# Continuous-rotation digital servo, standard size

**Who and why**
- Makers of small robots need a drive for wheels, winches and rollers that bolts in where a standard positioning servo goes and runs from the same receiver.
- We would sell 100,000 a year through our components range.

**Performance at 6 V**
- Endless rotation both ways, 110 rpm unloaded.
- Stall torque 0.93 N m; rated torque 0.29 N m, which is 1 kg hung on a 60 mm wheel.
- Output takes 93 N sideways at its tip.
- Peak draw 19.3 W.
- Duty: rated torque for two minutes at a time, half of the time; 0.1 N m without a break.
- A jammed wheel must not destroy it.

**Must fit**
- Panel opening 41 x 20.6 mm; four M4 screws on 49 x 10 mm centres.
- Output axis on the long centre line, 10 mm from the middle of that pattern.
- Horns with a 25-tooth, 5.96 mm socket and an M3 screw.
- Receiver header: three 0.64 mm square pins at 2.54 mm, 4.8 to 6 V.
- Pulse: 1500 µs stops; 1000 and 2000 µs are full speed either way.

**Limits**
- 60 mm long, 23 mm wide and 48 mm high over everything, so that servos can stand side by side.
- 70 g.
- Indoor use, 0 to 40 °C, household dust, no water.
- RoHS.

**Cost**
- Factory cost of $6 or less.

**Our shop**
- We have a toolroom, moulding, die casting, presses, automatic lathes, milling, gear cutting, powder metal and electronics lines. Suppliers cover rubber, castings, plating, printing, motors, bearings, cable and fasteners.

# The design

## What 19.3 W can deliver

At 6 V, 19.3 W means 3.2 A, so the whole circuit needs about 1.86 ohm. A brushed 16 x 20 mm motor with rare-earth magnets has 1.71 ohm; bridge, shunt and lead add 0.15. At 3.6 mN m/A it stalls at about 11 mN m after its own friction. It runs near 15,000 rpm, so 110 rpm calls for a ratio of about 135.

I expect the train to pass 63 % with poor lubrication and 76 % with good. With a cold motor, stall torque is then 11 mN m x 135 x 0.63, just over 0.93 N m, at worst, and 1.13 N m at best. Strength is judged at 1.13 N m, which puts 113 N on a 10 mm horn.

## A standing motor and four spur stages

A motor lying flat needs a right-angle stage. A worm that passes 50 %, where a spur stage passes 89 %, cuts the stall to 0.93 x 0.5 / 0.89 = 0.52 N m. So the motor stands upright at the end away from the output, with the gears above it and the board beside it.

Three stages need 5.1:1 each. With a 12-tooth pinion at module 0.4, the last wheel has 62 teeth and is 24.8 mm across, over the 23 mm limit. Keeping 3:1 at the end leaves 6.7:1 for the others: 80 teeth at module 0.3, or 24 mm. Four stages fit: 12:45, 12:48 and 15:45 at module 0.3, then 14:42 at 0.4. That is exactly 135:1, and the largest wheel is 17.4 mm over its teeth.

## An axis above the motor's own pinion

The first and third gears turn separately on one pin at x = 1.23. The second gear's axis then falls at x = 10.26, only 0.45 mm from the motor's. Moving it outward, clear of the motor pinion, puts it near x = 14.5, and its 7.4 mm tip radius would break through the end of the case at 20.1. Sideways there is under 1 mm to spare.

So a moulded bridge spans the motor pinion and carries the second pin. The second wheel has a hollow drum that reaches down over this bridge with about 0.3 mm of clearance. The bridge is open toward the first wheel. The sides of that window lean 3° so that the mould's halves can shut on each other.

## Teeth that must survive a jam

At 1.13 N m the last pinion carries 1.13 / 3 plus 7 % for losses, about 0.40 N m, or 0.40 / 0.0028 = 143 N on its teeth. Over a 4 mm face, with one tooth taking it all and a form factor of 0.35, that is 143 / (4 x 0.4 x 0.35) = 255 MPa. The third mesh carries 0.40 / 0.00675, about 60 N, or 60 / (2.2 x 0.3 x 0.35) = 260 MPa. The usual gear plastics do not bear that. The wheels are brass and the pinions on the pins phosphor bronze, which can be staked and runs well on steel.

Half-hard brass yields at about 300 MPa, so the margin is thin. The controller cuts the current after 1 s above 2.5 A. This spares the motor, board and plug, but the teeth must bear the first peak themselves. These sums leave out the blow of a rotor caught at full speed; it must be worked out before release, and may call for wider teeth.

Pinions are shifted out by 0.3 module, which just keeps 12 teeth from being undercut. Wheels are shifted in by as much, so the centre distances keep their nominal values, plus 0.03 mm of room.

## Compound gears in two pieces

A hob cannot cut a pinion right beside a larger wheel. Powder metal could form both at once, but only 0.5 mm of wall lies between the first pinion's roots and its bore, which is thin for pressed powder. Each pinion is therefore turned, reamed and hobbed from bar. Its teeth are turned down to a spigot, pressed into a toothed hole in the wheel and staked. Torque passes through teeth and needs no glue or key.

The flat first and third wheels are blanked from brass strip, which wastes less than bar and serves the cost aim. The drummed second wheel and the output gear are turned.

## Pins and output bearings

The third gear loads its pin with 143 + 60 = 203 N. Taken at worst as a point load midway between seats 10.5 mm apart, this gives 203 x 10.5 / 4 = 533 N mm and, over a section modulus of 0.785 mm³, 680 MPa. Soft steel would bend, so both pins are bought hardened needle rollers of 2 mm.

The output runs in two 6 x 10 x 3 mm bushes, 13.5 mm between centres. With 113 N at the spline's tip and the mesh force pushing the same way, the upper bush takes about 250 N. That is 250 / (6 x 2.4) = 17 MPa between its chamfers. At rated torque it is about 4.5 MPa at 0.035 m/s, easy for oil-soaked bronze. Ball bearings would turn more freely, but the $6 aim decides for sintered bushes.

## Three mouldings, clamped by four screws

The three mouldings weigh about 15 g in glass-filled nylon. In die-cast aluminium they would weigh about 30 g and bring the servo from about 68 to 83 g, over the limit. Moulding also forms the bearing seats, bridge, board ledges and ears without machining, which pays at 100,000 a year.

Ground core pins form the seats. Crush ribs in the bush seats take up moulding scatter. The output wheel is wider than the room between 1.5 mm walls, so the top cover is scooped round it and keeps 0.9 mm there.

Four 2 x 30 mm screws enter from below, reach 4.5 mm into the top cover and form their own threads there. The middle case is clamped between the covers. Stepped joints help to keep dust out.

## Board and lead

The 18.7 x 16.6 mm board lies under the output end, gripped by six crush ribs between ledges and posts. It carries the controller, a 4 A bridge, a shunt and a thermistor beside the motor. The controller cuts power back when the thermistor reaches 80 °C, which leaves 40 K above the warmest room. A trimmer sets the neutral pulse.

With the motor's circuit open, a load hung on a winch could turn the train back and drop. A 6 x 10 x 5.65 mm relay on the board's upper face therefore shorts the motor through its resting contacts whenever the bridge is off, even without supply. The controller pulls it open before it drives; at neutral the bridge itself shorts the motor. Even if friction took nothing, 0.29 N m would put 0.29 / 135 = 2.15 mN m on the motor, which answers with 0.6 A. Over 1.8 ohm that is 1.08 V, or 300 rad/s, so 1 kg on a 60 mm wheel sinks at 300 / 135 x 30 = 67 mm/s at most. Once open, the relay is held at half voltage and takes 0.06 W.

The three-core lead leaves through a nitrile grommet trapped at the lower joint. Two short wires feed the motor, with a loop that lets the board be soldered outside the case.

## Building and opening it

The lower bush and the pins are pressed in first. The motor enters the middle case from below and takes two M1.6 screws from above. The greased first gear, second gear, output gear and third gear then drop in, in that order, and the top cover, with the upper bush pressed in, closes over them. The gearbox is turned over for the board, and neutral is set before the grommet, bottom cover and case screws go on. A die-cut label finishes the top. For service, the bottom cover gives access to the board and trimmer. Its screws also hold the top cover, so the gearbox must be kept shut meanwhile.

## Check against the brief

- **Rotation and speed:** endless, met. 14,850 / 135 = 110 rpm by calculation; to be tested.
- **Stall torque:** 0.93 N m cold, at the worst friction assumed; to be tested. With the winding at 80 °C (2.1 ohm) it is about 0.76 N m; the buyer must say if that will do.
- **Rated torque and duty:** rated torque needs about 1 A. Heating at both duties is to be tested.
- **Side load:** the upper bush bears 17 MPa even at 113 N. Its wear, and the nylon boss and ears that pass the load on, are to be tested.
- **Peak draw:** about 19.3 W at a stall, but missed if full speed is reversed at once, as the motor's own 5.6 V then adds: (6 + 5.6) / 1.86 = 6.2 A, also over the bridge's 4 A. The controller must cap the current at 3.2 A. The plug is rated for 3 A, so it bears the 3.2 A stall only briefly.
- **Jam:** to be tested, together with the firmware, once the rotor's blow on the teeth has been worked out. The last two meshes have the least margin. At 4.8 V a jam draws only 4.8 / 1.86 = 2.6 A, barely over the 2.5 A limit, so a warm motor then relies on the controller's sum of current squared and on the thermistor.
- **Panel and screws:** met. The case is 40.15 x 20.15 mm, and the 4.3 mm holes lie on 49 x 10 mm. The grommet's sleeve stands 5.1 mm out, so that end must be led through the opening first.
- **Output position, horn, header and supply:** met: x = -10 on the centre line; 25 teeth, 5.96 mm, M3; three sockets for 0.64 mm pins at 2.54 mm; relay coil 4.5 V and logic 3.3 V, under 4.8 V.
- **Pulse:** the controller reads it; response to be tested with the firmware.
- **Size:** 54 x 20.15 x 43.6 mm with the lead unwound, met.
- **Mass:** 62 g nominal without the lead; about 68 g by adding up the pieces, the lead and the board's components. That is 2 g under the limit, but the components are estimated, so a sample must be weighed.
- **Temperature and dust:** to be tested. There is no water seal, and none is asked for.
- **RoHS:** lead-free solder and the exemption for leaded copper alloys cover our own parts; suppliers' declarations for the bought parts are still needed.
- **Volume:** 100,000 a year suits the moulds, blanking tools and hobbing.
- **Cost:** not costed. Sintered bushes, blanked wheels and moulded seats serve it; the relay counts against it. It must be priced before release.

Accepted trade-off: resetting neutral means opening the case.

Weak spot on a winch: the shorted motor slows a hung load but doesn't hold it, so the load may sink at up to 67 mm/s while the drive is stopped or without supply. The lowering is to be tested, also with the supply cut while a load is being let down, when the turning motor can feed the board for a while. This stays open: the drive needs a holding brake, or the buyer must agree to exclude hung loads.

design.py (build123d, millimetres) builds the pieces and their assembly, and ends with product, the parts list, where each made piece names the folder of its shop programs. Its other words: bodies: what moves as one, the first standing still; joins: how the copies of a body hold; joints: a tree, each at 0 in the pose drawn; couples: gears, screws, belts and cables; cables: drawn only; order: each copy with the way it comes from, and how far; show: about six seconds of the product at work; yearly: how many are made in a year; spec: the ratings, loads, sizes and flows of such a product; drives: what moves each axis; tools: tool points with their payload. Part 1 of 2:

FILE: design.py
"""Standard-size continuous-rotation digital servo: 135:1 spur train in brass and bronze, 25-tooth output spline."""
import math

from build123d import *


# ---------------------------------------------------------------- case
CASE_L, CASE_W, CASE_H = 40.15, 20.15, 38.95  # standard servo size, widest at the lower seam
CASE_R = 1.2
LOW_SEAM, HIGH_SEAM = 6.6, 26.6
DRAFT, BOTTOM_DRAFT, STEP_DRAFT = 0.5, 0.8, 2
SHUT_DRAFT = 3  # edges of windows and notches, where a mould's cavity shuts on its core
EDGE_R, FINE_R = 0.3, 0.15
LEAD_IN = 0.3
WALL, FLOOR, RIB, INSIDE_R = 1.5, 1.3, 1.0, 0.4
BASE_T, THIN_WALL = 1.1, 0.8  # the bottom cover's floor, and what a pocket leaves of a wall
SKIRT, LIP_T, LIP_H, HIGH_LIP_H, LIP_PLAY = 0.85, 0.8, 0.8, 0.6, 0.1  # stepped joints
LIP_WALL = SKIRT + LIP_PLAY + LIP_T

SHOULDER_Z, PLINTH_Z, PLINTH_INSET = 35.3, 35.7, 0.5
OUTPUT_X = -10
PLATFORM_Z, PLATFORM_D, PLATFORM_W = 37.6, 19.5, 18
PAD_X0, PAD_X1, PAD_Z = 1.7, 14.1, 38.1
TAB_X, TAB_D = 1.5, 5
LOBE_X, LOBE_D, LOBE_Z = 10.3, 12.5, 37.4
BOSS_D, BOSS_Z, CAP_D, NECK_HOLE = 13, 38.4, 10.8, 6.2
LABEL_L, LABEL_W, LABEL_R, LABEL_T, LABEL_PLAY = 10.4, 16.4, 0.8, 0.1, 0.1

EAR_SPAN, EAR_W, EAR_T, EAR_R = 54, 18.6, 2.7, 0.8
MOUNT_L, MOUNT_W, MOUNT_D, MOUNT_SLOT = 49, 10, 4.3, 2.6  # standard servo mounting pattern
EAR_RIB_T, EAR_RIB_H, EAR_RIB_NOSE, EAR_RIB_BACK = 1.3, 1.9, 0.5, 0.7

SCREW_D, SCREW_L, SCREW_PITCH, SCREW_HEAD_D, SCREW_HEAD_H = 2, 30, 0.6, 3.8, 1
SCREW_X, SCREW_Y = 17.8, 7.8
SCREW_CLEAR, SCREW_PILOT, SCREW_PILOT_DEPTH, COLUMN_R = 2.2, 1.7, 7.7, 2
RECESS_R, RECESS_H, BASE_R, CORNER_BEVEL = 2.3, 1.1, 0.5, 35

# ---------------------------------------------------------------- gear train, 135:1
PRESSURE_ANGLE, SHIFT, BACKLASH, ROOT_FILLET = 20, 0.3, 0.025, 0.3  # pinions shifted out, wheels in
FINE_M, COARSE_M = 0.3, 0.4
MOTOR_TEETH, WHEEL1_TEETH = 12, 45
PINION1_TEETH, WHEEL2_TEETH = 12, 48
PINION2_TEETH, WHEEL3_TEETH = 15, 45
PINION3_TEETH, OUTPUT_TEETH = 14, 42
# Each centre distance is opened by MESH_ROOM. With the bores' play a mesh may then close by 0.12 before it binds;
# the core pins of the interlocked moulds hold the axes to 0.03 within one half and 0.06 across the halves.
MESH_ROOM = 0.03
MIDDLE_X = OUTPUT_X + COARSE_M * (PINION3_TEETH + OUTPUT_TEETH) / 2 + MESH_ROOM
FAR_X = MIDDLE_X + FINE_M * (PINION1_TEETH + WHEEL2_TEETH) / 2 + MESH_ROOM
MOTOR_X = MIDDLE_X + FINE_M * (MOTOR_TEETH + WHEEL1_TEETH) / 2 + MESH_ROOM

DECK_Z, DECK_TOP = 21.5, 23
SEAT_Z, BRIDGE_Z, ROOF_Z = 24, 29, 34.5  # the faces that the gears run between
ROOM_Z, DOME_Z = PLINTH_Z - FLOOR, PLATFORM_Z - FLOOR
FLOAT, FACE_GAP, OIL_GAP = 0.25, 0.5, 0.05  # a gear's end float, and the room between wheels and between collars
END_PLAY, TIP_GAP = FLOAT / 2, 0.3  # TIP_GAP: between a wheel's teeth and the case
COLLAR_H, COLLAR_STEP, BORE_BREAK = 0.15, 0.1, 0.1  # thrust collars, just under the teeth's roots
WHEEL_LIFT, WHEEL1_T, WHEEL2_T, OUTPUT_T, WHEEL3_T = 0.3, 1, 1.2, 4, 2.2
WHEEL1_Z = SEAT_Z + WHEEL_LIFT
WHEEL2_Z = WHEEL1_Z + WHEEL1_T + FACE_GAP
OUTPUT_Z = WHEEL2_Z + WHEEL2_T + FACE_GAP
WHEEL3_Z = OUTPUT_Z + OUTPUT_T + FACE_GAP
GEAR1_TOP, DRUM_TOP = OUTPUT_Z - COLLAR_H - OIL_GAP, WHEEL3_Z - FACE_GAP
DRUM_D, DRUM_BORE, DRUM_ROOF = 10.6, 8.8, BRIDGE_Z + WHEEL_LIFT
SPIGOT_TIGHT, SPIGOT_LEAD, SINK_OVER = 0.02, 0.15, 0.1  # toothed spigots in their wheels' countersunk holes

PIN_D, MIDDLE_PIN_L, FAR_PIN_L, PIN_END_R = 2, 15.8, 9.8, 0.15  # DIN 5402 needle rollers, up to 0.01 under size
MIDDLE_PIN_Z, FAR_PIN_Z, PIN_FLOAT = DECK_Z, 26.9, 0.1  # their feet, and the room over their heads
PIN_TIGHT, GEAR_BORE = 0.02, 2.04  # the pins are tight in the middle case and a push fit in the cover
MIDDLE_BOSS_D, FAR_BOSS_D, PIN_STEP_D = 5, 4.4, 4
BUSH_BORE, BUSH_D, BUSH_L, BUSH_CHAMFER = 6, 10, 3, 0.3
BUSH_BOSS_D, BUSH_RELIEF_D = 12.6, 7
BUSH_SEAT_D, BUSH_RIB_D, BUSH_RIB_W, BUSH_RIBS = 10.15, 9.91, 1.2, 8  # crush ribs take up the moulding's scatter
HOOD_D, HOOD_ROOF, HOOD_TOP = 7.4, FAR_PIN_Z - THIN_WALL, 27.3  # bridge over the motor pinion

SPLINE_TEETH, SPLINE_D, SPLINE_Z, SPLINE_TOP, SPLINE_TIP = 25, 5.96, 39.6, 43.6, 0.45  # 25T servo spline
SPLINE_BLANK_D, SPLINE_ROOT_D, SPLINE_LAND, RELIEF_D, RELIEF_W = 6, 5.45, 0.1, 5.3, 0.5
JOURNAL_D, HUB_D = SPLINE_D, 8  # the hub's shoulders take the thrust on the bushes' faces, 16 mm2 each way
HORN_THREAD, HORN_THREAD_L, HORN_DRILL, HORN_DRILL_L, HORN_SINK_D = 3, 5, 2.5, 7, 3.4  # M3 horn screw, depth

# ---------------------------------------------------------------- motor, board, lead
MOTOR_D, MOTOR_L, MOTOR_CAP_L, MOTOR_PLAY = 16, 20, 2, 0.1
MOTOR_BOSS_D, MOTOR_BOSS_H, MOTOR_TAIL_H = 5, 1.4, 0.4
MOTOR_SHAFT_D, MOTOR_SHAFT_L = 1.5, 4.3
MOTOR_PINION_L, MOTOR_PINION_BORE = 2.6, 1.45
MOTOR_SCREW_D, MOTOR_SCREW_L, MOTOR_SCREW_Y, MOTOR_SCREW_CLEAR = 1.6, 4, 5.5, 1.8
MOTOR_THREAD_L, SCREW_PAD_D, SCREW_PAD_Z = 3, 4, DECK_Z + 2  # the pads leave 2 of each screw in the motor
TAG_Y, TAG_Z, TAG_ROOT, TAG_TIP, TAG_W, TAG_T = 4.5, 0.8, 4.5, 8.5, 1.4, 0.3  # solder tags, from the motor's axis and end
CRADLE_Z, CRADLE_T, CRADLE_END = 7.6, 1.2, 5.3

BOARD_X, BOARD_Z, BOARD_W, BOARD_T = -9.4, 10.1, 16.6, 1
BOARD_BACK, BOARD_FRONT, BOARD_NOTCH, BOARD_R = 8.9, 9.8, 2.8, 1  # from its origin to the lead's end and the motor's
LEDGE_XS, LEDGE_Y, POST_XS, POST_W, BOARD_PLAY = (-13, -2), 7.2, (-11.6, -3.4), 1.5, 0.1
BOARD_ENDS = (BOARD_X - BOARD_BACK, BOARD_X + BOARD_FRONT)
GRIP_T, GRIP_TIGHT, GRIP_ROOT, GRIP_RAMP = 0.8, 0.05, 0.35, 1.2  # crush ribs on the board's edges
LEAD_PAD_X, MOTOR_PAD_X, LEAD_HOLE, MOTOR_HOLE = -12.2, -1.1, 1.0, 0.8
RELAY_X, RELAY_W, RELAY_L, RELAY_H = -6.7, 6, 10, 5.65  # on the board's upper face, between the pads

CORE_D, MOTOR_WIRE_D, WIRE_BEND = 1.7, 1, 3.1
NOTCH_W, NOTCH_H, GROMMET_SQUEEZE, LEAD_GRIP, KEEPER = 6.8, 3.3, 0.15, 0.2, 0.9
FLANGE_W, FLANGE_H, FLANGE_T, SLEEVE_L, SLEEVE_WAIST = 7.6, 4.1, 1, 4.1, 0.3
LEAD_Z = LOW_SEAM - NOTCH_H / 2
PLUG_L, PLUG_W, PLUG_T, PLUG_GRIP_L, PLUG_STEP, PLUG_KEY = 14, 8, 2.7, 5.1, 0.15, 0.6  # JR-type servo plug
PLUG_BAND_L, PLUG_BAND_H = 2, 0.07
PLUG_PITCH, SOCKET_W, SOCKET_L, SOCKET_PIN, PLUG_NOSE = 2.54, 1.8, 11, 0.64, 0.8  # for 0.64 square pins, sockets
PLUG_AT, PLUG_LEAN = (0.8, -11.45, 22.5), 2
WRAP_X, WRAP_Y, WRAP_R, WRAP_RUN, WRAP_TURN = 22.8, 11.2, 5.1, 17.4, 84  # the lead as stowed round the case

UP = (Align.CENTER, Align.CENTER, Align.MIN)
DOWN = (Align.CENTER, Align.CENTER, Align.MAX)
CORNERS = [(i * SCREW_X, j * SCREW_Y) for i in (-1, 1) for j in (-1, 1)]
MOTOR_SCREWS = [(MOTOR_X, j * MOTOR_SCREW_Y) for j in (-1, 1)]
PAD_X = (PAD_X0 + PAD_X1) / 2


# ---------------------------------------------------------------- shared sketches and features
def level(z):
    return Plane.XY.offset(z)


def tan(angle):
    return math.tan(math.radians(angle))


def polar(radius, angle):
    return radius * math.cos(angle), radius * math.sin(angle)


def lean(z):
    """How far the draft has drawn the case's wall in at this height."""
    return abs(z - LOW_SEAM) * tan(DRAFT if z > LOW_SEAM else BOTTOM_DRAFT)


def case_outline(z, inset=0):
    """The case in plan at height z, or a line that far inside it."""
    inset += lean(z)
    with BuildSketch(level(z)) as outline:
        RectangleRounded(CASE_L - 2 * inset, CASE_W - 2 * inset, max(CASE_R - inset, 2 * EDGE_R))
    return outline.sketch


def corner_squares(z, radius):
    """Four fields that fill the case's corners, each rounded about its screw."""
    with BuildSketch(level(z)) as squares:
        with GridLocations(2 * (SCREW_X + radius), 2 * (SCREW_Y + radius), 2, 2):
            RectangleRounded(4 * radius, 4 * radius, radius)
    return squares.sketch


def drafted(sketch, height, angle=DRAFT):
    """A level sketch extruded over the (signed) height, its sides drawn in by the draft."""
    bodies = []
    for face in sketch.faces():
        with BuildPart() as body:
            extrude(face, abs(height), dir=(0, 0, height))
            draft(body.faces() - body.faces().filter_by(Plane.XY), Plane(face.center(), z_dir=(0, 0, height)), angle)
        bodies.append(body.part)
    return bodies


def room(z, height, wall=WALL, angle=DRAFT):
    """The hollow inside the walls, between the four screw columns; it narrows away from z."""
    with BuildPart() as hollow:
        add(drafted(case_outline(z, wall), height, angle))
        fillet(hollow.edges().group_by(Axis.Z)[-1 if height > 0 else 0], INSIDE_R)
        add(drafted(corner_squares(z, COLUMN_R), height, -angle), mode=Mode.SUBTRACT)
    return hollow.part


def joint_step(z, play, inner, cable_end=True):
    """The lip of a case joint in plan, along the walls between the screw columns."""
    x, y = SCREW_X - COLUMN_R - LEAD_IN - play, SCREW_Y - COLUMN_R - LEAD_IN - play
    outer = SKIRT + play + lean(z)
    width = inner - SKIRT - play
    with BuildSketch(level(z)) as step:
        with GridLocations(0, CASE_W - 2 * outer - width, 1, 2):
            Rectangle(2 * x, width)
        with Locations([(i * (CASE_L / 2 - outer - width / 2), 0) for i in ((-1, 1) if cable_end else (1,))]):
            Rectangle(width, 2 * y)
    return step.sketch


def drafted_pin(d, z, height, angle=DRAFT):
    """A boss or core pin on the z axis, d across at height z, that narrows over the (signed) height."""
    with BuildPart() as pin:
        with BuildSketch(Plane.XZ):
            Polygon((0, z), (d / 2, z), (d / 2 - abs(height) * tan(angle), z + height), (0, z + height), align=None)
        revolve(axis=Axis.Z)
    return pin.part


def seat(d, z, depth, lead=LEAD_IN):
    """A straight seat on the z axis with a lead-in at its mouth z; depth is signed."""
    with BuildPart() as hole:
        with BuildSketch(Plane.XZ):
            Polygon((0, z), (d / 2 + lead * tan(30), z), (d / 2, z + math.copysign(lead, depth)), (d / 2, z + depth), (0, z + depth), align=None)
        revolve(axis=Axis.Z)
    return hole.part


def bush_seat(z, depth):
    """A bush's seat on the z axis, with its crush ribs; depth is signed."""
    with BuildPart() as hole:
        with BuildSketch(level(z)):
            Circle(BUSH_SEAT_D / 2)
            with PolarLocations(BUSH_SEAT_D / 2, BUSH_RIBS):
                Rectangle(BUSH_RIB_W, BUSH_RIB_W, mode=Mode.SUBTRACT)
            Circle(BUSH_RIB_D / 2)
        extrude(amount=depth)
        add(drafted_pin(BUSH_SEAT_D + LEAD_IN, z, math.copysign(2 * LEAD_IN, depth), 30))
    return hole.part


def tip_d(teeth, module, shift):
    return module * (teeth + 2 + 2 * shift)


def root_d(teeth, module, shift):
    return module * (teeth - 2.5 + 2 * shift)


def spigot_d(teeth, module):
    return module * (teeth + 1)


def collar_d(teeth, module):
    return round(root_d(teeth, module, SHIFT) - COLLAR_STEP, 1)


def sink_d(teeth, module):
    return spigot_d(teeth, module) + SINK_OVER


def countersink(teeth, module, z, way):
    """The cone at a mouth z of a toothed hole, down to the spigot's core; way is 1 if the hole lies above z, else -1."""
    return drafted_pin(sink_d(teeth, module), z, way * (sink_d(teeth, module) - collar_d(teeth, module)) / 2, 45)


def flank(teeth, module, shift, top, steps):
    """(radius, half the tooth's angle) along an involute flank, from above the root fillet to the radius top."""
    pitch, a = module * teeth / 2, math.radians(PRESSURE_ANGLE)
    base, start = pitch * math.cos(a), root_d(teeth, module, shift) / 2 + ROOT_FILLET * module
    half = (module * (math.pi / 2 + 2 * shift * math.tan(a)) - BACKLASH) / (2 * pitch) + math.tan(a) - a
    radii = [start + (top - start) * k / steps for k in range(steps + 1)]
    rolls = [math.acos(min(base / r, 1)) for r in radii]
    return [(r, half - math.tan(b) + b) for r, b in zip(radii, rolls)]


def toothed(z, teeth, module, shift):
    """A spur gear in plan at height z, with a tooth on +x."""
    side, root = flank(teeth, module, shift, tip_d(teeth, module, shift) / 2, 4), root_d(teeth, module, shift) / 2
    (foot, at_foot), (tip, at_tip), step = side[0], side[-1], 2 * math.pi / teeth
    at_root, radius = at_foot + 0.9 * ROOT_FILLET * module / root, ROOT_FILLET * module
    with BuildSketch(level(z)) as gear:
        with BuildLine() as tooth:
            RadiusArc(polar(root, -at_root), polar(foot, -at_foot), radius)
            Spline([polar(r, -a) for r, a in side])
            ThreePointArc(polar(tip, -at_tip), (tip, 0), polar(tip, at_tip))
            Spline([polar(r, a) for r, a in reversed(side)])
            RadiusArc(polar(foot, at_foot), polar(root, at_root), radius)
            ThreePointArc(polar(root, at_root), polar(root, step / 2), polar(root, step - at_root))
            add([edge.rotate(Axis.Z, 360 * k / teeth) for k in range(1, teeth) for edge in tooth.edges()])
        make_face()
    return gear.sketch


def toothed_hole(teeth, module):
    """Corners of the broached hole that takes a pinion's toothed spigot."""
    side = flank(teeth, module, SHIFT, (spigot_d(teeth, module) - SPIGOT_TIGHT) / 2, 2)
    tooth = [(r, -a) for r, a in side] + side[::-1]
    return [polar(r, 2 * math.pi * k / teeth + a) for k in range(teeth) for r, a in tooth]


def spline_section():
    """Corners of the 25T spline: vee teeth with a land at tip and root."""
    step, tip, root = 2 * math.pi / SPLINE_TEETH, SPLINE_D / 2, SPLINE_ROOT_D / 2
    tooth = [(root, SPLINE_LAND / 2 / root - step / 2), (tip, -SPLINE_LAND / 2 / tip), (tip, SPLINE_LAND / 2 / tip), (root, step / 2 - SPLINE_LAND / 2 / root)]
    return [polar(r, k * step + a) for k in range(SPLINE_TEETH) for r, a in tooth]


def meshed(angle, teeth, mate_teeth, toward):
    """The angle at which a mate that lies in the direction toward offers this gear a gap."""
    return (toward + 180 + 180 / mate_teeth + (toward - angle) * teeth / mate_teeth) % (360 / mate_teeth)


# ---------------------------------------------------------------- mouldings
def platform_outline():
    with BuildSketch() as outline:
        with Locations((OUTPUT_X, 0)):
            Circle(PLATFORM_D / 2)
            Rectangle(PAD_X1 - OUTPUT_X, PLATFORM_W, align=(Align.MIN, Align.CENTER))
    return outline.sketch


def platform_blend():
    """The blend in which platform and lobe meet the plinth."""
    with BuildPart() as blend:
        with BuildSketch(level(PLINTH_Z)):
            Rectangle(EAR_SPAN, EAR_SPAN)
        extrude(amount=-EDGE_R)
        with BuildSketch(level(PLINTH_Z)):
            add(platform_outline())
            with Locations((LOBE_X, 0)):
                Circle(LOBE_D / 2)
        extrude(amount=EDGE_R)
        fillet(blend.faces().filter_by(Plane.XY).group_by(Axis.Z)[1][0].inner_wires()[0].edges(), FINE_R)
        extrude(case_outline(SHOULDER_Z, PLINTH_INSET + FINE_R), PLATFORM_Z - SHOULDER_Z, mode=Mode.INTERSECT)
    return blend.part


def make_top_cover():
    with BuildPart() as cover:
        # shell, with the low plinth on its shoulder
        add(drafted(case_outline(HIGH_SEAM), SHOULDER_Z - HIGH_SEAM))
        fillet(cover.edges().group_by(Axis.Z)[-1], FINE_R)
        extrude(case_outline(SHOULDER_Z, PLINTH_INSET), PLINTH_Z - SHOULDER_Z)
        fillet(cover.edges().group_by(Axis.Z)[-1], FINE_R)

        # platform round the output, label pad with its tab, lobe over the far pin
        with BuildSketch(level(SHOULDER_Z - EDGE_R)):
            add(platform_outline())
        extrude(amount=PLATFORM_Z - SHOULDER_Z + EDGE_R)
        fillet([e for e in cover.edges().group_by(Axis.Z)[-1] if e.center().X < PAD_X0 - 1 and e.geom_type == GeomType.CIRCLE], FINE_R)
        with BuildSketch(level(PLATFORM_Z)):
            with Locations((PAD_X, 0)):
                Rectangle(PAD_X1 - PAD_X0, PLATFORM_W)
            with Locations((TAB_X, 0)):
                Circle(TAB_D / 2)
        extrude(amount=PAD_Z - PLATFORM_Z)
        fillet(cover.edges().group_by(Axis.Z)[-1], FINE_R)
        with BuildPart(mode=Mode.PRIVATE) as lobe:
            with Locations((LOBE_X, 0, PLINTH_Z)):
                Cylinder(LOBE_D / 2, LOBE_Z - PLINTH_Z, align=UP)
            fillet(lobe.edges().group_by(Axis.Z)[-1], FINE_R)
        add(lobe.part)
        add(platform_blend())
        with BuildSketch(level(PAD_Z)):
            with Locations((PAD_X, 0)):
                RectangleRounded(LABEL_L + 2 * LABEL_PLAY, LABEL_W + 2 * LABEL_PLAY, LABEL_R + LABEL_PLAY)
        extrude(amount=-LABEL_T, mode=Mode.SUBTRACT)

        # stepped boss
        for d, z, top in ((BOSS_D, PLATFORM_Z, BOSS_Z), (CAP_D, BOSS_Z, CASE_H)):
            with Locations((OUTPUT_X, 0)):
                add(drafted_pin(d, z, top - z, STEP_DRAFT))
            rims = [e for e in cover.edges().filter_by(GeomType.CIRCLE) if abs(e.radius - d / 2) < FINE_R and e.center().Z > z - 0.01]
            fillet(rims, FINE_R)

        # ears with open holes and a sloping rib each
        with BuildPart(mode=Mode.PRIVATE) as ears:
            with BuildSketch(level(HIGH_SEAM), mode=Mode.PRIVATE) as plate:
                RectangleRounded(EAR_SPAN, EAR_W, EAR_R)
            add(drafted(plate.sketch, EAR_T, 2 * DRAFT))
            fillet(ears.edges().group_by(Axis.Z)[-1], FINE_R)
            with BuildPart(mode=Mode.PRIVATE) as ribs:
                with BuildSketch(Plane.XZ):
                    for i in (-1, 1):
                        root, tip, z = i * (CASE_L - WALL) / 2, i * (EAR_SPAN / 2 - EAR_RIB_BACK), HIGH_SEAM + EAR_T
                        Polygon(*[(root, z), (tip, z), (tip, z + EAR_RIB_NOSE), (root, z + EAR_RIB_H)][::i], align=None)
                extrude(amount=EAR_RIB_T / 2, both=True)
                fillet([e for e in ribs.edges() if e.center().Z > z + 0.01 and abs(e.center().X) > CASE_L / 2], FINE_R)
            add(ribs.part)
            with BuildSketch(level(HIGH_SEAM)):
                with GridLocations(MOUNT_L, MOUNT_W, 2, 2):
                    Circle(MOUNT_D / 2)
                with GridLocations(MOUNT_L + MOUNT_D, MOUNT_W, 2, 2):
                    Rectangle(MOUNT_D, MOUNT_SLOT)
            extrude(amount=EAR_T, mode=Mode.SUBTRACT)
        add(ears.part)
        roots = cover.edges().filter_by(Axis.Y).filter_by_position(Axis.Z, HIGH_SEAM + EAR_T - 0.01, HIGH_SEAM + EAR_T + 0.01)
        fillet([e for e in roots if abs(e.center().X) < CASE_L / 2], EDGE_R)

        # gear room, its dome under the platform, and the rebate of the joint
        add(room(HIGH_SEAM, ROOM_Z - HIGH_SEAM), mode=Mode.SUBTRACT)
        with BuildSketch(level(ROOM_Z - INSIDE_R)):
            with Locations((OUTPUT_X, 0)):
                Circle(PLATFORM_D / 2 - WALL)
                Rectangle(PAD_X1 - OUTPUT_X - WALL, PLATFORM_W - 2 * WALL, align=(Align.MIN, Align.CENTER))
            with Locations((LOBE_X, 0)):
                Circle(LOBE_D / 2 - FLOOR)
        extrude(amount=DOME_Z - ROOM_Z + INSIDE_R, mode=Mode.SUBTRACT)
        extrude(joint_step(HIGH_SEAM, 0, WALL + EDGE_R), HIGH_LIP_H + 2 * LIP_PLAY, mode=Mode.SUBTRACT)

        # the walls are scooped round the output wheel
        with Locations((OUTPUT_X, 0)):
            add(drafted_pin(tip_d(OUTPUT_TEETH, COARSE_M, -SHIFT) + 2 * TIP_GAP, HIGH_SEAM, WHEEL3_Z - HIGH_SEAM), mode=Mode.SUBTRACT)

        # seats of the bush and the gear pins, pilot holes of the case screws
        for x, d in ((OUTPUT_X, BUSH_BOSS_D), (MIDDLE_X, MIDDLE_BOSS_D), (FAR_X, FAR_BOSS_D)):
            with Locations((x, 0)):
                add(drafted_pin(d, DOME_Z, ROOF_Z - DOME_Z, STEP_DRAFT))
        with Locations((OUTPUT_X, 0)):
            add(bush_seat(ROOF_Z, BUSH_L), mode=Mode.SUBTRACT)
            add(seat(NECK_HOLE, ROOF_Z + BUSH_L, CASE_H - ROOF_Z - BUSH_L), mode=Mode.SUBTRACT)
        for x, head in ((MIDDLE_X, MIDDLE_PIN_Z + MIDDLE_PIN_L), (FAR_X, FAR_PIN_Z + FAR_PIN_L)):
            with Locations((x, 0)):
                add(seat(PIN_D, ROOF_Z, head + PIN_FLOAT - ROOF_Z), mode=Mode.SUBTRACT)
        with Locations(CORNERS):
            add(drafted_pin(SCREW_PILOT, HIGH_SEAM, SCREW_PILOT_DEPTH), mode=Mode.SUBTRACT)
            add(drafted_pin(SCREW_D + 2 * LIP_PLAY, HIGH_SEAM, LEAD_IN, 45), mode=Mode.SUBTRACT)
    return cover.part


def hood_window():
    """The room that the first wheel takes out of the bridge. Under the roof it opens into the motor's pilot, and leans for the shut-off."""
    at_roof = tip_d(WHEEL1_TEETH, FINE_M, -SHIFT) + 2 * TIP_GAP + 2 * (HOOD_ROOF - WHEEL1_Z - WHEEL1_T) * tan(SHUT_DRAFT)
    with BuildPart() as window:
        with Locations((MIDDLE_X, 0)):
            add(drafted_pin(at_roof, HOOD_ROOF, DECK_TOP - HOOD_ROOF, SHUT_DRAFT))
            add(drafted_pin(at_roof, HOOD_ROOF, BRIDGE_Z - HOOD_ROOF, -DRAFT))
    return window.part


def grommet_notch():
    with BuildSketch(level(LOW_SEAM)) as notch:
        with Locations((-(CASE_L - WALL) / 2, 0)):
            Rectangle(2 * WALL, NOTCH_W)
    return drafted(notch.sketch, -NOTCH_H, SHUT_DRAFT)


def make_middle_case():
    with BuildPart() as case:
        # walls, gear deck and the steps of both joints
        add(drafted(case_outline(LOW_SEAM), HIGH_SEAM - LOW_SEAM))
        add(room(LOW_SEAM, DECK_Z - LOW_SEAM), mode=Mode.SUBTRACT)
        add(room(HIGH_SEAM, DECK_TOP - HIGH_SEAM, LIP_WALL), mode=Mode.SUBTRACT)
        extrude(joint_step(HIGH_SEAM, LIP_PLAY, LIP_WALL), HIGH_LIP_H)
        chamfer(case.edges().group_by(Axis.Z)[-1], BORE_BREAK)
        extrude(joint_step(LOW_SEAM, 0, WALL + EDGE_R, cable_end=False), LIP_H + 2 * LIP_PLAY, mode=Mode.SUBTRACT)

        # motor cradle with its steady rib, and the ledges of the board
        bore, inside = MOTOR_D / 2 + MOTOR_PLAY, CASE_W - 2 * WALL + 2 * EDGE_R
        with BuildSketch(level(DECK_Z), mode=Mode.PRIVATE) as cradle:
            with Locations((MOTOR_X, 0)):
                Circle(bore + CRADLE_T)
            with Locations((MOTOR_X - CRADLE_END, 0)):
                Rectangle(CASE_L, CASE_L, align=(Align.MIN, Align.CENTER), mode=Mode.SUBTRACT)
                Rectangle(CRADLE_T, inside, align=(Align.MAX, Align.CENTER))
            with Locations((MOTOR_X, 0)):
                Circle(bore, mode=Mode.SUBTRACT)
            with Locations((MOTOR_X + bore, 0)):
                Rectangle(CASE_L / 2 - WALL + EDGE_R - MOTOR_X - bore, RIB + FINE_R, align=(Align.MIN, Align.CENTER))
        add(drafted(cradle.sketch, CRADLE_Z - DECK_Z))
        with BuildSketch(level(DECK_Z), mode=Mode.PRIVATE) as ledges:
            with Locations([(x, j * (LEDGE_Y + inside / 2) / 2) for x in LEDGE_XS for j in (-1, 1)]):
                Rectangle(RIB + FINE_R, inside / 2 - LEDGE_Y)
            with Locations([(x, 0) for x in BOARD_ENDS]):
                Rectangle(RIB, RIB + FINE_R)
        add(drafted(ledges.sketch, BOARD_Z + BOARD_T - DECK_Z))

        # under each ledge a crush rib with a ramp, which grips the board's edge
        ledge, ramp = BOARD_Z + BOARD_T, BOARD_Z - BOARD_PLAY
        with BuildPart(mode=Mode.PRIVATE) as grip:
            with BuildSketch(Plane.XZ):
                Polygon((-GRIP_TIGHT, ledge), (-GRIP_TIGHT, ramp), (GRIP_ROOT, ramp - GRIP_RAMP), (GRIP_ROOT, ledge), align=None)
            extrude(amount=GRIP_T / 2, both=True)
        sides = [Location((x, j * BOARD_W / 2, 0), j * 90) for x in LEDGE_XS for j in (-1, 1)]
        with Locations(*sides, *[Location((x, 0, 0), angle) for x, angle in zip(BOARD_ENDS, (180, 0))]):
            add(grip.part)

        # closed seat of the lower bush, boss of the middle pin
        relief_z = SEAT_Z - BUSH_L - LEAD_IN
        with Locations((OUTPUT_X, 0)):
            add(drafted_pin(BUSH_BOSS_D, DECK_TOP, SEAT_Z - DECK_TOP, STEP_DRAFT))
            add(drafted_pin(BUSH_BOSS_D, DECK_Z, relief_z - FLOOR - DECK_Z, STEP_DRAFT))
            add(bush_seat(SEAT_Z, -BUSH_L), mode=Mode.SUBTRACT)
            add(drafted_pin(BUSH_RELIEF_D, SEAT_Z - BUSH_L, -LEAD_IN, STEP_DRAFT), mode=Mode.SUBTRACT)
        with Locations((MIDDLE_X, 0)):
            add(drafted_pin(MIDDLE_BOSS_D, DECK_TOP, SEAT_Z - DECK_TOP, STEP_DRAFT))
            add(seat(PIN_D - PIN_TIGHT, SEAT_Z, MIDDLE_PIN_Z - SEAT_Z), mode=Mode.SUBTRACT)

        # that seat runs through the deck; the pin stands on a step of the cradle, beside the motor
        with BuildSketch(level(DECK_Z)):
            with Locations((MIDDLE_X, 0)):
                Circle(PIN_STEP_D / 2)
            with Locations((MOTOR_X, 0)):
                Circle(bore + CRADLE_T / 2, mode=Mode.SUBTRACT)
        extrude(amount=-RIB)

        # bridge over the motor pinion, open toward the first wheel; it carries the far pin
        with BuildPart(mode=Mode.PRIVATE) as bridge:
            with Locations((MOTOR_X, 0)):
                add(drafted_pin(HOOD_D, DECK_TOP, HOOD_TOP - DECK_TOP, 2 * DRAFT))
            with Locations((FAR_X, 0)):
                add(drafted_pin(FAR_BOSS_D, HOOD_TOP, BRIDGE_Z - HOOD_TOP, STEP_DRAFT))
                add(seat(PIN_D - PIN_TIGHT, BRIDGE_Z, FAR_PIN_Z - BRIDGE_Z), mode=Mode.SUBTRACT)
            add(hood_window(), mode=Mode.SUBTRACT)
        add(bridge.part)

        # the motor's boss wedges into the draft of its pilot, so it has no play when the screws lock it
        with Locations((MOTOR_X, 0)):
            add(drafted_pin(MOTOR_BOSS_D, DECK_Z, HOOD_ROOF - DECK_Z), mode=Mode.SUBTRACT)
            add(drafted_pin(MOTOR_BOSS_D + 2 * LEAD_IN, DECK_Z, LEAD_IN, 45), mode=Mode.SUBTRACT)

        # pads of the motor screws, and the screw holes
        with Locations(MOTOR_SCREWS):
            add(drafted_pin(SCREW_PAD_D, DECK_TOP, SCREW_PAD_Z - DECK_TOP, STEP_DRAFT))
            add(drafted_pin(MOTOR_SCREW_CLEAR, SCREW_PAD_Z, DECK_Z - SCREW_PAD_Z), mode=Mode.SUBTRACT)
        half = (HIGH_SEAM - LOW_SEAM) / 2
        with Locations(CORNERS):
            for z, height in ((LOW_SEAM, half), (HIGH_SEAM, -half)):
                add(drafted_pin(SCREW_CLEAR + 2 * half * tan(DRAFT), z, height), mode=Mode.SUBTRACT)
    return case.part


def make_bottom_cover():
    with BuildPart() as cover:
        # tray with a recess for a screw head at each corner
        add(drafted(case_outline(LOW_SEAM), RECESS_H - LOW_SEAM, BOTTOM_DRAFT))
        fillet(cover.edges().group_by(Axis.Z)[0], BASE_R)
        with BuildPart(mode=Mode.PRIVATE) as base:
            add(drafted(case_outline(LOW_SEAM), -LOW_SEAM, BOTTOM_DRAFT))
            fillet(base.edges().group_by(Axis.Z)[0], BASE_R)
            extrude(corner_squares(0, RECESS_R), LOW_SEAM, mode=Mode.SUBTRACT)
        add(base.part)

        # the corners are bevelled down to the screw heads
        with BuildPart(mode=Mode.PRIVATE) as bevels:
            with BuildSketch(level(RECESS_H)):
                with GridLocations(2 * (SCREW_X + RECESS_R), 2 * (SCREW_Y + RECESS_R), 2, 2):
                    Rectangle(2 * RECESS_R, 2 * RECESS_R)
            extrude(amount=2 * RECESS_H)
            with Locations(CORNERS):
                add(drafted_pin(SCREW_HEAD_D, RECESS_H, 2 * RECESS_H, -CORNER_BEVEL), mode=Mode.SUBTRACT)
        add(bevels.part, mode=Mode.SUBTRACT)

        # hollow, with a dimple under the motor's tail bearing
        with BuildPart(mode=Mode.PRIVATE) as hollow:
            add(room(LOW_SEAM, BASE_T - LOW_SEAM, LIP_WALL, BOTTOM_DRAFT))
            extrude(corner_squares(BASE_T, RECESS_R + RIB), RECESS_H + RIB - BASE_T, mode=Mode.SUBTRACT)
            with Locations((MOTOR_X, 0)):
                add(drafted_pin(MOTOR_BOSS_D + WALL, BASE_T, THIN_WALL - BASE_T, 45))
        add(hollow.part, mode=Mode.SUBTRACT)

        # lip of the joint, and posts that back the board up against its ledges
        extrude(joint_step(LOW_SEAM, LIP_PLAY, LIP_WALL, cable_end=False), LIP_H)
        chamfer(cover.edges().group_by(Axis.Z)[-1], BORE_BREAK)
        with BuildSketch(level(BASE_T), mode=Mode.PRIVATE) as posts:
            with Locations([(x, j * (CASE_W / 2 - WALL - LIP_PLAY - POST_W / 2)) for x in POST_XS for j in (-1, 1)]):
                Rectangle(RIB + EDGE_R, POST_W)
        add(drafted(posts.sketch, BOARD_Z - BOARD_PLAY - BASE_T))

        # notch of the grommet, screw holes
        add(grommet_notch(), mode=Mode.SUBTRACT)
        height = LOW_SEAM - RECESS_H
        with Locations(CORNERS):
            add(drafted_pin(SCREW_CLEAR + 2 * height * tan(DRAFT), LOW_SEAM, -height), mode=Mode.SUBTRACT)
    return cover.part


def make_grommet():
    """On the lead's axis, x = 0 at the outside of the case wall."""
    with BuildPart() as grommet:
        for start, length, width, height in (
            (0, LIP_WALL, NOTCH_W, NOTCH_H + 2 * GROMMET_SQUEEZE),
            (LIP_WALL, FLANGE_T, NOTCH_W + 2 * KEEPER, NOTCH_H + 2 * KEEPER),
            (0, -FLANGE_T, FLANGE_W, FLANGE_H),
        ):
            with BuildSketch(Plane.YZ.offset(start)):
                RectangleRounded(width, height, 2 * EDGE_R)
            extrude(amount=length)
        # the sleeve widens from a waist at the flange
        for x, waist in ((-FLANGE_T, SLEEVE_WAIST), (-FLANGE_T - SLEEVE_L, 0)):
            with BuildSketch(Plane.YZ.offset(x)):
                RectangleRounded(NOTCH_W - waist, NOTCH_H + GROMMET_SQUEEZE - waist, 2 * EDGE_R)
        loft(ruled=True)
        with BuildSketch(Plane.YZ):
            SlotOverall(3 * CORE_D - LEAD_GRIP, CORE_D - LEAD_GRIP)
        extrude(amount=SLEEVE_L + FLANGE_T, both=True, mode=Mode.SUBTRACT)
    return grommet.part


def make_label():
    with BuildPart() as label:
        with BuildSketch():
            RectangleRounded(LABEL_L, LABEL_W, LABEL_R)
        extrude(amount=LABEL_T)
    return label.part


# ---------------------------------------------------------------- gears: each on the z axis, at its height in the case, but the motor pinion from z = 0
def make_output_gear():
    foot = SEAT_Z - BUSH_L
    with BuildPart() as gear:
        with Locations((0, 0, foot)):
            Cylinder(JOURNAL_D / 2, SPLINE_Z - foot, align=UP)
        chamfer(gear.edges().group_by(Axis.Z)[0], LEAD_IN)
        with Locations((0, 0, SPLINE_Z)):
            Cylinder(SPLINE_BLANK_D / 2, SPLINE_TOP - SPLINE_Z, align=UP)
        chamfer(gear.edges().group_by(Axis.Z)[-1], SPLINE_TIP)
        with Locations((0, 0, SEAT_Z + END_PLAY)):
            Cylinder(HUB_D / 2, ROOF_Z - SEAT_Z - 2 * END_PLAY, align=UP)
        extrude(toothed(OUTPUT_Z, OUTPUT_TEETH, COARSE_M, -SHIFT), OUTPUT_T)

        # spline, with the relief in which its tool runs out
        with BuildSketch(level(SPLINE_Z)):
            Circle(SPLINE_D)
            Polygon(*spline_section(), align=None, mode=Mode.SUBTRACT)
        extrude(amount=SPLINE_TOP - SPLINE_Z, mode=Mode.SUBTRACT)
        with BuildSketch(level(SPLINE_Z)):
            Circle(SPLINE_D)
            Circle(RELIEF_D / 2, mode=Mode.SUBTRACT)
        extrude(amount=-RELIEF_W, mode=Mode.SUBTRACT)

        # tapped hole of the horn screw
        with BuildSketch(Plane.XZ):
            sink, thread, end = SPLINE_TOP - (HORN_SINK_D - HORN_THREAD) / 2, SPLINE_TOP - HORN_THREAD_L, SPLINE_TOP - HORN_DRILL_L
            Polygon(
                (0, end - HORN_DRILL / 2 / tan(59)), (HORN_DRILL / 2, end), (HORN_DRILL / 2, thread), (HORN_THREAD / 2, thread),
                (HORN_THREAD / 2, sink), (HORN_SINK_D / 2, SPLINE_TOP), (0, SPLINE_TOP), align=None)
        revolve(axis=Axis.Z, mode=Mode.SUBTRACT)
    return gear.part


# teeth, module, and the heights of: the spigot's end, its end of teeth, the shoulder, the far end of teeth, the far end
PINIONS = {
    1: (PINION1_TEETH, FINE_M, (SEAT_Z + END_PLAY, WHEEL1_Z, WHEEL1_Z + WHEEL1_T, GEAR1_TOP - COLLAR_H, GEAR1_TOP)),
    2: (PINION2_TEETH, FINE_M, (BRIDGE_Z + END_PLAY, DRUM_ROOF, DRUM_TOP, ROOF_Z - END_PLAY - COLLAR_H, ROOF_Z - END_PLAY)),
    3: (PINION3_TEETH, COARSE_M, (ROOF_Z - END_PLAY, WHEEL3_Z + WHEEL3_T, WHEEL3_Z, OUTPUT_Z, GEAR1_TOP + OIL_GAP)),
}


def pinion(number, staked=True):
    """A pinion whose teeth are turned down to a spigot for its wheel, with a thrust collar at each end.
    The blank's spigot runs on to the end, with a lead-in; staking folds those tooth ends into the wheel's countersink."""
    teeth, module, (end, spigot, shoulder, last, far_end) = PINIONS[number]
    way, start = math.copysign(1, far_end - end), spigot if staked else end
    with BuildPart() as gear:
        extrude(toothed(start, teeth, module, SHIFT), last - start)
        with BuildSketch(Plane.XZ):
            seat_r, outside = spigot_d(teeth, module) / 2, tip_d(teeth, module, SHIFT)
            Polygon((seat_r - SPIGOT_LEAD, end), (outside, end), (outside, shoulder), (seat_r, shoulder), (seat_r, end + way * SPIGOT_LEAD), align=None)
        revolve(axis=Axis.Z, mode=Mode.SUBTRACT)
        if staked:
            add(countersink(teeth, module, spigot, way))
        with Locations((0, 0, (end + far_end) / 2)):
            Cylinder(collar_d(teeth, module) / 2, abs(far_end - end))
        for mouth, other in ((end, far_end), (far_end, end)):
            add(seat(GEAR_BORE, mouth, (other - mouth) / 2, BORE_BREAK), mode=Mode.SUBTRACT)
    return gear.part


def make_first_pinion():
    return pinion(1)


def make_second_pinion():
    return pinion(2)


def make_third_pinion():
    return pinion(3)


def flat_wheel(z, thickness, teeth, pinion_teeth, pinion_module):
    with BuildPart() as wheel:
        extrude(toothed(z, teeth, FINE_M, -SHIFT), thickness)
        with BuildSketch(level(z)):
            Polygon(*toothed_hole(pinion_teeth, pinion_module), align=None)
        extrude(amount=thickness, mode=Mode.SUBTRACT)
        for mouth, way in ((z, 1), (z + thickness, -1)):
            add(countersink(pinion_teeth, pinion_module, mouth, way), mode=Mode.SUBTRACT)
    return wheel.part


def make_first_wheel():
    return flat_wheel(WHEEL1_Z, WHEEL1_T, WHEEL1_TEETH, PINION1_TEETH, FINE_M)


def make_third_wheel():
    return flat_wheel(WHEEL3_Z, WHEEL3_T, WHEEL3_TEETH, PINION3_TEETH, COARSE_M)


def make_second_wheel():
    """Its hollow drum reaches down over the bridge of the far pin."""
    with BuildPart() as wheel:
        extrude(toothed(WHEEL2_Z, WHEEL2_TEETH, FINE_M, -SHIFT), WHEEL2_T)
        with Locations((0, 0, WHEEL2_Z)):
            Cylinder(DRUM_D / 2, DRUM_TOP - WHEEL2_Z, align=UP)
            chamfer(wheel.edges().group_by(Axis.Z)[-1], LEAD_IN)
            Cylinder(DRUM_BORE / 2, DRUM_ROOF - WHEEL2_Z, align=UP, mode=Mode.SUBTRACT)
        with BuildSketch(level(DRUM_ROOF)):
            Polygon(*toothed_hole(PINION2_TEETH, FINE_M), align=None)
        extrude(amount=DRUM_TOP - DRUM_ROOF, mode=Mode.SUBTRACT)
        for mouth, way in ((DRUM_ROOF, 1), (DRUM_TOP, -1)):
            add(countersink(PINION2_TEETH, FINE_M, mouth, way), mode=Mode.SUBTRACT)
    return wheel.part


def make_motor_pinion():
    with BuildPart() as gear:
        extrude(toothed(0, MOTOR_TEETH, FINE_M, SHIFT), MOTOR_PINION_L)
        add(seat(MOTOR_PINION_BORE, 0, MOTOR_PINION_L, LEAD_IN), mode=Mode.SUBTRACT)
    return gear.part


# ---------------------------------------------------------------- board
LEAD_PADS = [(LEAD_PAD_X - BOARD_X, j * PLUG_PITCH) for j in (1, 0, -1)]  # ground, plus, pulse
MOTOR_PADS = [(MOTOR_PAD_X - BOARD_X, j * TAG_Y) for j in (1, -1)]


def board_outline():
    with BuildSketch() as outline:
        with Locations((-BOARD_BACK, 0)):
            Rectangle(BOARD_BACK + BOARD_FRONT, BOARD_W, align=(Align.MIN, Align.CENTER))
        with Locations([(-BOARD_BACK, j * BOARD_W / 2) for j in (-1, 1)]):
            Rectangle(2 * BOARD_NOTCH, 2 * BOARD_NOTCH, mode=Mode.SUBTRACT)
        fillet(outline.vertices(), BOARD_R)
    return outline.sketch


def make_control_board():
    with BuildPart() as board:
        extrude(board_outline(), BOARD_T)
        for pads, d in ((LEAD_PADS, LEAD_HOLE), (MOTOR_PADS, MOTOR_HOLE)):
            with Locations(pads):
                Cylinder(d / 2, BOARD_T, align=UP, mode=Mode.SUBTRACT)
    return board.part


# ---------------------------------------------------------------- bought parts
def make_motor():
    """Front face on z = 0, shaft toward +z."""
    with BuildPart() as motor:
        Cylinder(MOTOR_D / 2, MOTOR_L - MOTOR_CAP_L, align=DOWN)
        fillet(motor.edges().group_by(Axis.Z)[-1], 2 * EDGE_R)
        Cylinder(MOTOR_D / 2 - EDGE_R, MOTOR_L, align=DOWN)
        chamfer(motor.edges().group_by(Axis.Z)[0], 2 * EDGE_R)
        Cylinder(MOTOR_BOSS_D / 2, MOTOR_BOSS_H, align=UP)
        fillet(motor.edges().group_by(Axis.Z)[-1], EDGE_R)
        with Locations((0, 0, -MOTOR_L)):
            Cylinder(MOTOR_BOSS_D / 2, MOTOR_TAIL_H, align=DOWN)
        with Locations([(-(TAG_ROOT + TAG_TIP) / 2, j * TAG_Y, TAG_Z - MOTOR_L) for j in (-1, 1)]):
            Box(TAG_TIP - TAG_ROOT, TAG_W, TAG_T)
        with Locations((0, 0, -MOTOR_L)):
            Cylinder(MOTOR_SHAFT_D / 2 + 0.02, MOTOR_L + MOTOR_BOSS_H, align=UP, mode=Mode.SUBTRACT)
        with Locations([(0, j * MOTOR_SCREW_Y) for j in (-1, 1)]):
            Cylinder(MOTOR_SCREW_D / 2, MOTOR_THREAD_L, align=DOWN, mode=Mode.SUBTRACT)
    return motor.part


def make_motor_shaft():
    with BuildPart() as shaft:
        with Locations((0, 0, OIL_GAP - MOTOR_L)):
            Cylinder(MOTOR_SHAFT_D / 2, MOTOR_L + MOTOR_SHAFT_L - OIL_GAP, align=UP)
        chamfer(shaft.edges().group_by(Axis.Z)[-1], FINE_R)
    return shaft.part


def make_bush():
    with BuildPart() as bush:
        Cylinder(BUSH_D / 2, BUSH_L, align=UP)
        Cylinder(BUSH_BORE / 2, BUSH_L, align=UP, mode=Mode.SUBTRACT)
        chamfer(bush.edges().filter_by(GeomType.CIRCLE), BUSH_CHAMFER)
    return bush.part


def needle(length):
    with BuildPart() as pin:
        Cylinder(PIN_D / 2, length, align=UP)
        fillet(pin.edges().filter_by(GeomType.CIRCLE), PIN_END_R)
    return pin.part


def make_middle_pin():
    return needle(MIDDLE_PIN_L)


def make_far_pin():
    return needle(FAR_PIN_L)


def pan_screw(d, length, head_d, head_h):
    """Cross-recessed pan head above z = 0, shank toward -z."""
    with BuildPart() as screw:
        Cylinder(head_d / 2, head_h, align=UP)
        fillet(screw.edges().group_by(Axis.Z)[-1], 0.55 * head_h)
        Cylinder(d / 2, length, align=DOWN)
        chamfer(screw.edges().group_by(Axis.Z)[0], d / 8)
        for plane in (Plane.XZ, Plane.YZ):
            with BuildSketch(plane):
                Polygon((-d / 2, head_h), (-d / 6, head_h / 5), (d / 6, head_h / 5), (d / 2, head_h), align=None)
            extrude(amount=d / 9, both=True, mode=Mode.SUBTRACT)
    return screw.part


def make_case_screw():
    return pan_screw(SCREW_D, SCREW_L, SCREW_HEAD_D, SCREW_HEAD_H)


def make_motor_screw():
    return pan_screw(MOTOR_SCREW_D, MOTOR_SCREW_L, 3.2, 1.3)  # ISO 7045


def make_relay():
    """Signal relay that shorts the motor at rest; it stands on z = 0."""
    with BuildPart() as relay:
        Box(RELAY_W, RELAY_L, RELAY_H, align=UP)
        chamfer(relay.edges().group_by(Axis.Z)[-1], FINE_R)
    return relay.part


def make_plug():
    """The wires enter at x = 0; the three ways lie one above the other, the keyed edges face -y."""
    with BuildPart() as plug:
        with BuildSketch(Plane.YZ):
            RectangleRounded(PLUG_T - 2 * PLUG_BAND_H, PLUG_W - 2 * PLUG_BAND_H, FINE_R)
        extrude(amount=PLUG_GRIP_L)
        with BuildSketch(Plane.YZ.offset(PLUG_GRIP_L)):
            RectangleRounded(PLUG_T, PLUG_W, FINE_R)
        extrude(amount=-PLUG_BAND_L)
        with BuildSketch(Plane.YZ.offset(PLUG_GRIP_L)) as nose:
            Rectangle(PLUG_T - 2 * PLUG_STEP, PLUG_W - 2 * PLUG_STEP)
            chamfer(nose.vertices().group_by(Axis.X)[0], PLUG_KEY / 2)
        extrude(amount=PLUG_L - PLUG_GRIP_L)
        chamfer(plug.edges().group_by(Axis.X)[-1], FINE_R)
        for side, length in ((SOCKET_W, PLUG_L - PLUG_NOSE), (SOCKET_PIN + 2 * EDGE_R, PLUG_L)):
            with BuildSketch(Plane.YZ):
                with GridLocations(0, PLUG_PITCH, 1, 3):
                    Rectangle(side, side)
            extrude(amount=length, mode=Mode.SUBTRACT)
    return plug.part


def make_socket():
    """Crimp contact; its wire enters at x = 0."""
    with BuildPart() as socket:
        with BuildSketch(Plane.YZ):
            RectangleRounded(SOCKET_W, SOCKET_W, EDGE_R)
        extrude(amount=SOCKET_L)
        with BuildSketch(Plane.YZ.offset(SOCKET_L)):
            Rectangle(SOCKET_PIN, SOCKET_PIN)
        extrude(amount=-SOCKET_L / 2, mode=Mode.SUBTRACT)
    return socket.part


# ---------------------------------------------------------------- places
GEAR3_ANGLE = meshed(0, OUTPUT_TEETH, PINION3_TEETH, 0)
GEAR2_ANGLE = meshed(GEAR3_ANGLE, WHEEL3_TEETH, PINION2_TEETH, 0)
GEAR1_ANGLE = meshed(GEAR2_ANGLE, WHEEL2_TEETH, PINION1_TEETH, 180)
MOTOR_ANGLE = meshed(GEAR1_ANGLE, WHEEL1_TEETH, MOTOR_TEETH, 0)
GROMMET_X = lean(LEAD_Z) - CASE_L / 2
PLUG_PLACE = Location(PLUG_AT, (0, -PLUG_LEAN, 0))
SOCKET_PLACES = [PLUG_PLACE * Location((PLUG_L - PLUG_NOSE - SOCKET_L, 0, j * PLUG_PITCH)) for j in (1, 0, -1)]

# Heights of the middle core where each half turn round the case begins, is half done and ends
WRAP_FRONT = [(10.3, 10.4, 11.2), (15.8, 15.5, 16)]
WRAP_BACK = [(11.9, 12.9, 14.7), (17.2, 18.2, 20.5)]
WRAP_LAST = 21.2
# The first loop of each core, from the grommet to the front wall: (point, direction). It is folded this tight for packing only.
FIRST_LOOP = {
    1: [((-26.3, -1.6, 7.8), (0.15, -0.85, 0.5)), ((-23.3, -8.4, 11.1), (0.65, -0.7, 0.25))],
    0: [((-26.6, -3.1, 6.8), (0.1, -0.85, 0.5)), ((-23.8, -8.6, 9.4), (0.65, -0.7, 0.25))],
    -1: [((-27.0, -4.5, 5.6), (0.05, -0.9, 0.4)), ((-24.3, -8.8, 7.7), (0.65, -0.7, 0.3))],
}

def lead_core(j):
    """The way of one core (1 brown, 0 red, -1 orange): board, grommet, twice round the case, plug."""
    x, (ahead, aside) = WRAP_RUN, polar(1, math.radians(WRAP_TURN))
    end, y = x + WRAP_R * aside, WRAP_Y - WRAP_R * (1 - ahead)
    way = [
        ((LEAD_PAD_X, j * PLUG_PITCH, BOARD_Z), (0, 0, -1)),
        ((GROMMET_X + LIP_WALL + FLANGE_T, j * CORE_D, LEAD_Z), (-1, 0, 0)),
        ((GROMMET_X - FLANGE_T - SLEEVE_L, j * CORE_D, LEAD_Z), (-1, 0, 0)),
        *FIRST_LOOP[j],
    ]
    runs = [WRAP_FRONT[0], WRAP_BACK[0], WRAP_FRONT[1], WRAP_BACK[1], (WRAP_LAST,)]
    for k, (run, following) in enumerate(zip(runs, runs[1:])):
        s, rise = (-1) ** k, following[0] - run[2]
        turn = rise / (2 * y + math.pi * WRAP_R)
        way += [
            ((-s * x, -s * WRAP_Y, run[0] + j * CORE_D), (s, 0, (run[1] - run[0]) / x)),
            ((0, -s * WRAP_Y, run[1] + j * CORE_D), (s, 0, (run[2] - run[0]) / (2 * x))),
            ((s * x, -s * WRAP_Y, run[2] + j * CORE_D), (s, 0, turn)),
            ((s * end, -s * y, run[2] + 0.25 * rise + j * CORE_D), (s * ahead, s * aside, turn)),
            ((s * WRAP_X, 0, run[2] + 0.5 * rise + j * CORE_D), (0, s, turn)),
            ((s * end, s * y, run[2] + 0.75 * rise + j * CORE_D), (-s * ahead, s * aside, turn)),
        ]
    socket, along = SOCKET_PLACES[1 - j].position, (1, 0, tan(PLUG_LEAN))
    way += [
        ((-x, -WRAP_Y, WRAP_LAST + j * CORE_D), (1, 0, 0)),
        ((-x / 2, -WRAP_Y, WRAP_LAST + j * (CORE_D + FINE_R / 2)), (1, 0, 0.05)),
        (tuple((PLUG_PLACE * Location((0, 0, j * PLUG_PITCH))).position), along),
        (tuple(socket), along),
    ]
    return [["case", list(point), list(direction)] for point, direction in way]


def motor_wire(j):
    """From a tag to its pad, by a loop under the board that lets the board be soldered outside the case."""
    low, r = DECK_Z - MOTOR_L + TAG_Z, WIRE_BEND
    high, turn_x, outer, inner = BOARD_Z - r, MOTOR_PAD_X - 2.5 * r, j * TAG_Y, j * 0.6 * MOTOR_WIRE_D
    way = [
        ((MOTOR_X - TAG_TIP, outer, low), (-1, 0, 0)),
        ((turn_x, inner, low), (-1, 0, 0)),
        ((turn_x - r, (outer + inner) / 2, (low + high) / 2), (0, outer - inner, high - low)),
        ((turn_x, outer, high), (1, 0, 0)),
        ((MOTOR_PAD_X - r, outer, high), (1, 0, 0)),
        ((MOTOR_PAD_X, outer, BOARD_Z), (0, 0, 1)),
    ]
    return [["case", list(point), list(direction)] for point, direction in way]


if __name__ == "__main__":
    bush, case_screw, motor_screw, socket = make_bush(), make_case_screw(), make_motor_screw(), make_socket()
    gear1 = Location((MIDDLE_X, 0, 0), GEAR1_ANGLE)
    gear2 = Location((FAR_X, 0, 0), GEAR2_ANGLE)
    gear3 = Location((MIDDLE_X, 0, 0), GEAR3_ANGLE)
    assembly = Compound(children=[
        Location((0, 0, 0)) * make_middle_case(),  # Middle case-1
        Location((0, 0, 0)) * make_top_cover(),  # Top cover-1
        Location((0, 0, 0)) * make_bottom_cover(),  # Bottom cover-1
        Location((PAD_X, 0, PAD_Z - LABEL_T)) * make_label(),  # Label-1
        *[Location((x, y, RECESS_H), (180, 0, 0)) * case_screw for x, y in CORNERS],  # Case screw
        *[Location((OUTPUT_X, 0, z)) * bush for z in (SEAT_Z - BUSH_L, ROOF_Z)],  # Bush
        Location((MIDDLE_X, 0, MIDDLE_PIN_Z)) * make_middle_pin(),  # Middle pin-1
        Location((FAR_X, 0, FAR_PIN_Z)) * make_far_pin(),  # Far pin-1
        Location((MOTOR_X, 0, DECK_Z)) * make_motor(),  # Motor-1
        Location((MOTOR_X, 0, DECK_Z)) * make_motor_shaft(),  # Motor shaft-1
        *[Location((x, y, SCREW_PAD_Z)) * motor_screw for x, y in MOTOR_SCREWS],  # Motor screw
        Location((MOTOR_X, 0, DECK_Z + MOTOR_SHAFT_L - MOTOR_PINION_L), MOTOR_ANGLE) * make_motor_pinion(),  # Motor pinion-1
        gear1 * make_first_wheel(),  # First wheel-1
        gear1 * make_first_pinion(),  # First pinion-1
        gear2 * make_second_wheel(),  # Second wheel-1
        gear2 * make_second_pinion(),  # Second pinion-1
        gear3 * make_third_wheel(),  # Third wheel-1
        gear3 * make_third_pinion(),  # Third pinion-1
        Location((OUTPUT_X, 0, 0)) * make_output_gear(),  # Output gear-1
        Location((BOARD_X, 0, BOARD_Z)) * make_control_board(),  # Control board-1
        Location((RELAY_X, 0, BOARD_Z + BOARD_T)) * make_relay(),  # Relay-1
        Location((GROMMET_X, 0, LEAD_Z)) * make_grommet(),  # Grommet-1
        PLUG_PLACE * make_plug(),  # Plug-1
        *[place * socket for place in SOCKET_PLACES],  # Socket
    ])

MOTOR = "brushed DC motor 16 x 20, rare-earth magnets, metal brushes, knurled shaft 1.5, 6 V, 15300 rpm, stall 3.5 A 12 mN m"
PLUG = "JR-type servo plug for supply and pulse, 3 ways at 2.54 mm with crimp sockets, 6 V 3 A"
NYLON = {"material": "PA6-GF30", "finish": "#222224 plastic"}
BRASS = {"material": "brass C360", "finish": "brass"}
BRASS_STRIP = {"material": "brass C260", "finish": "brass"}  # half-hard, like the bar
BRONZE = {"material": "phosphor bronze", "finish": "bronze", "set": True}  # pinions: it can be staked, and runs on brass and steel
GREASE = "lithium gear grease with PTFE, NLGI 2, -30 to 120 C"
PIN = {"material": "hardened steel, 60 HRC", "finish": "ground steel"}
ABOVE, BELOW = [0, 0, 1], [0, 0, -1]


def hinge(name, moves, x, z):
    return {"name": name, "type": "hinge", "on": "case", "moves": moves, "at": [x, 0, z], "axis": [0, 0, 1]}


def put(copies, way, travel):
    return {"put": copies, "from": way, "travel": travel}


def put_greased(copies, travel, milligrams):
    """A gear goes in from above with grease on its teeth, its collars and its bore or journals."""
    return {**put(copies, ABOVE, travel), "grease": f"{milligrams} mg of {GREASE}"}


product = {
    "name": "Standard-size continuous-rotation digital servo",
    "yearly": 100000,
    "pieces": {
        "Top cover": {"folder": "top_cover", **NYLON},
        "Middle case": {"folder": "middle_case", **NYLON},
        "Bottom cover": {"folder": "bottom_cover", **NYLON},
        "Label": {"folder": "label", "material": "PET", "finish": "#d8d8dc plastic"},
        "Grommet": {"folder": "grommet", "material": "rubber NBR", "finish": "black rubber"},
        "Output gear": {"folder": "output_gear", **BRASS},
        "Motor pinion": {"folder": "motor_pinion", **BRASS},
        "First wheel": {"folder": "first_wheel", **BRASS_STRIP},
        "First pinion": {"folder": "first_pinion", **BRONZE},
        "Second wheel": {"folder": "second_wheel", **BRASS},
        "Second pinion": {"folder": "second_pinion", **BRONZE},
        "Third wheel": {"folder": "third_wheel", **BRASS_STRIP},
        "Third pinion": {"folder": "third_pinion", **BRONZE},
        "Bush": {"bought": "sintered bronze bush 6 x 10 x 3, sized and oil-soaked", "material": "sintered bronze SINT-A50, oil-soaked", "finish": "bronze", "grams": 1},
        "Control board": {"folder": "control_board", "material": "FR4", "finish": "green plastic"},
        "Relay": {"bought": "signal relay for surface mounting 6 x 10 x 5.65, coil 4.5 V 140 mW, two changeover contacts 2 A", "material": "PA6", "finish": "black plastic", "grams": 0.75},
        "Motor": {"bought": MOTOR, "material": "steel", "finish": "zinc steel", "grams": 19, "threads": [
            {"male": False, "d": MOTOR_SCREW_D, "pitch": 0.35, "from": [0, y, 0], "to": [0, y, -MOTOR_THREAD_L]} for _, y in MOTOR_SCREWS]},
        "Motor shaft": {"bought": MOTOR, "material": "steel", "finish": "steel", "grams": 0.35},
        "Motor screw": {"bought": "ISO7045 M1.6x4"},  # ordered with a locking patch on the thread
        "Middle pin": {"bought": "needle roller 2 x 15.8, hardened and ground, DIN 5402", **PIN, "grams": 0.39},
        "Far pin": {"bought": "needle roller 2 x 9.8, hardened and ground, DIN 5402", **PIN, "grams": 0.24},
        "Case screw": {"bought": "thread-forming screw for plastics 2 x 30, low pan head, cross recess", "material": "steel", "finish": "blackened steel", "grams": 0.65, "threads": [
            {"male": True, "d": SCREW_D, "pitch": -SCREW_PITCH, "from": [0, 0, 8 - SCREW_L], "to": [0, 0, -SCREW_L]}]},
        "Plug": {"bought": PLUG, "material": "PA6", "finish": "black plastic", "grams": 0.2},
        "Socket": {"bought": PLUG, "material": "phosphor bronze", "finish": "tin", "grams": 0.08},
    },
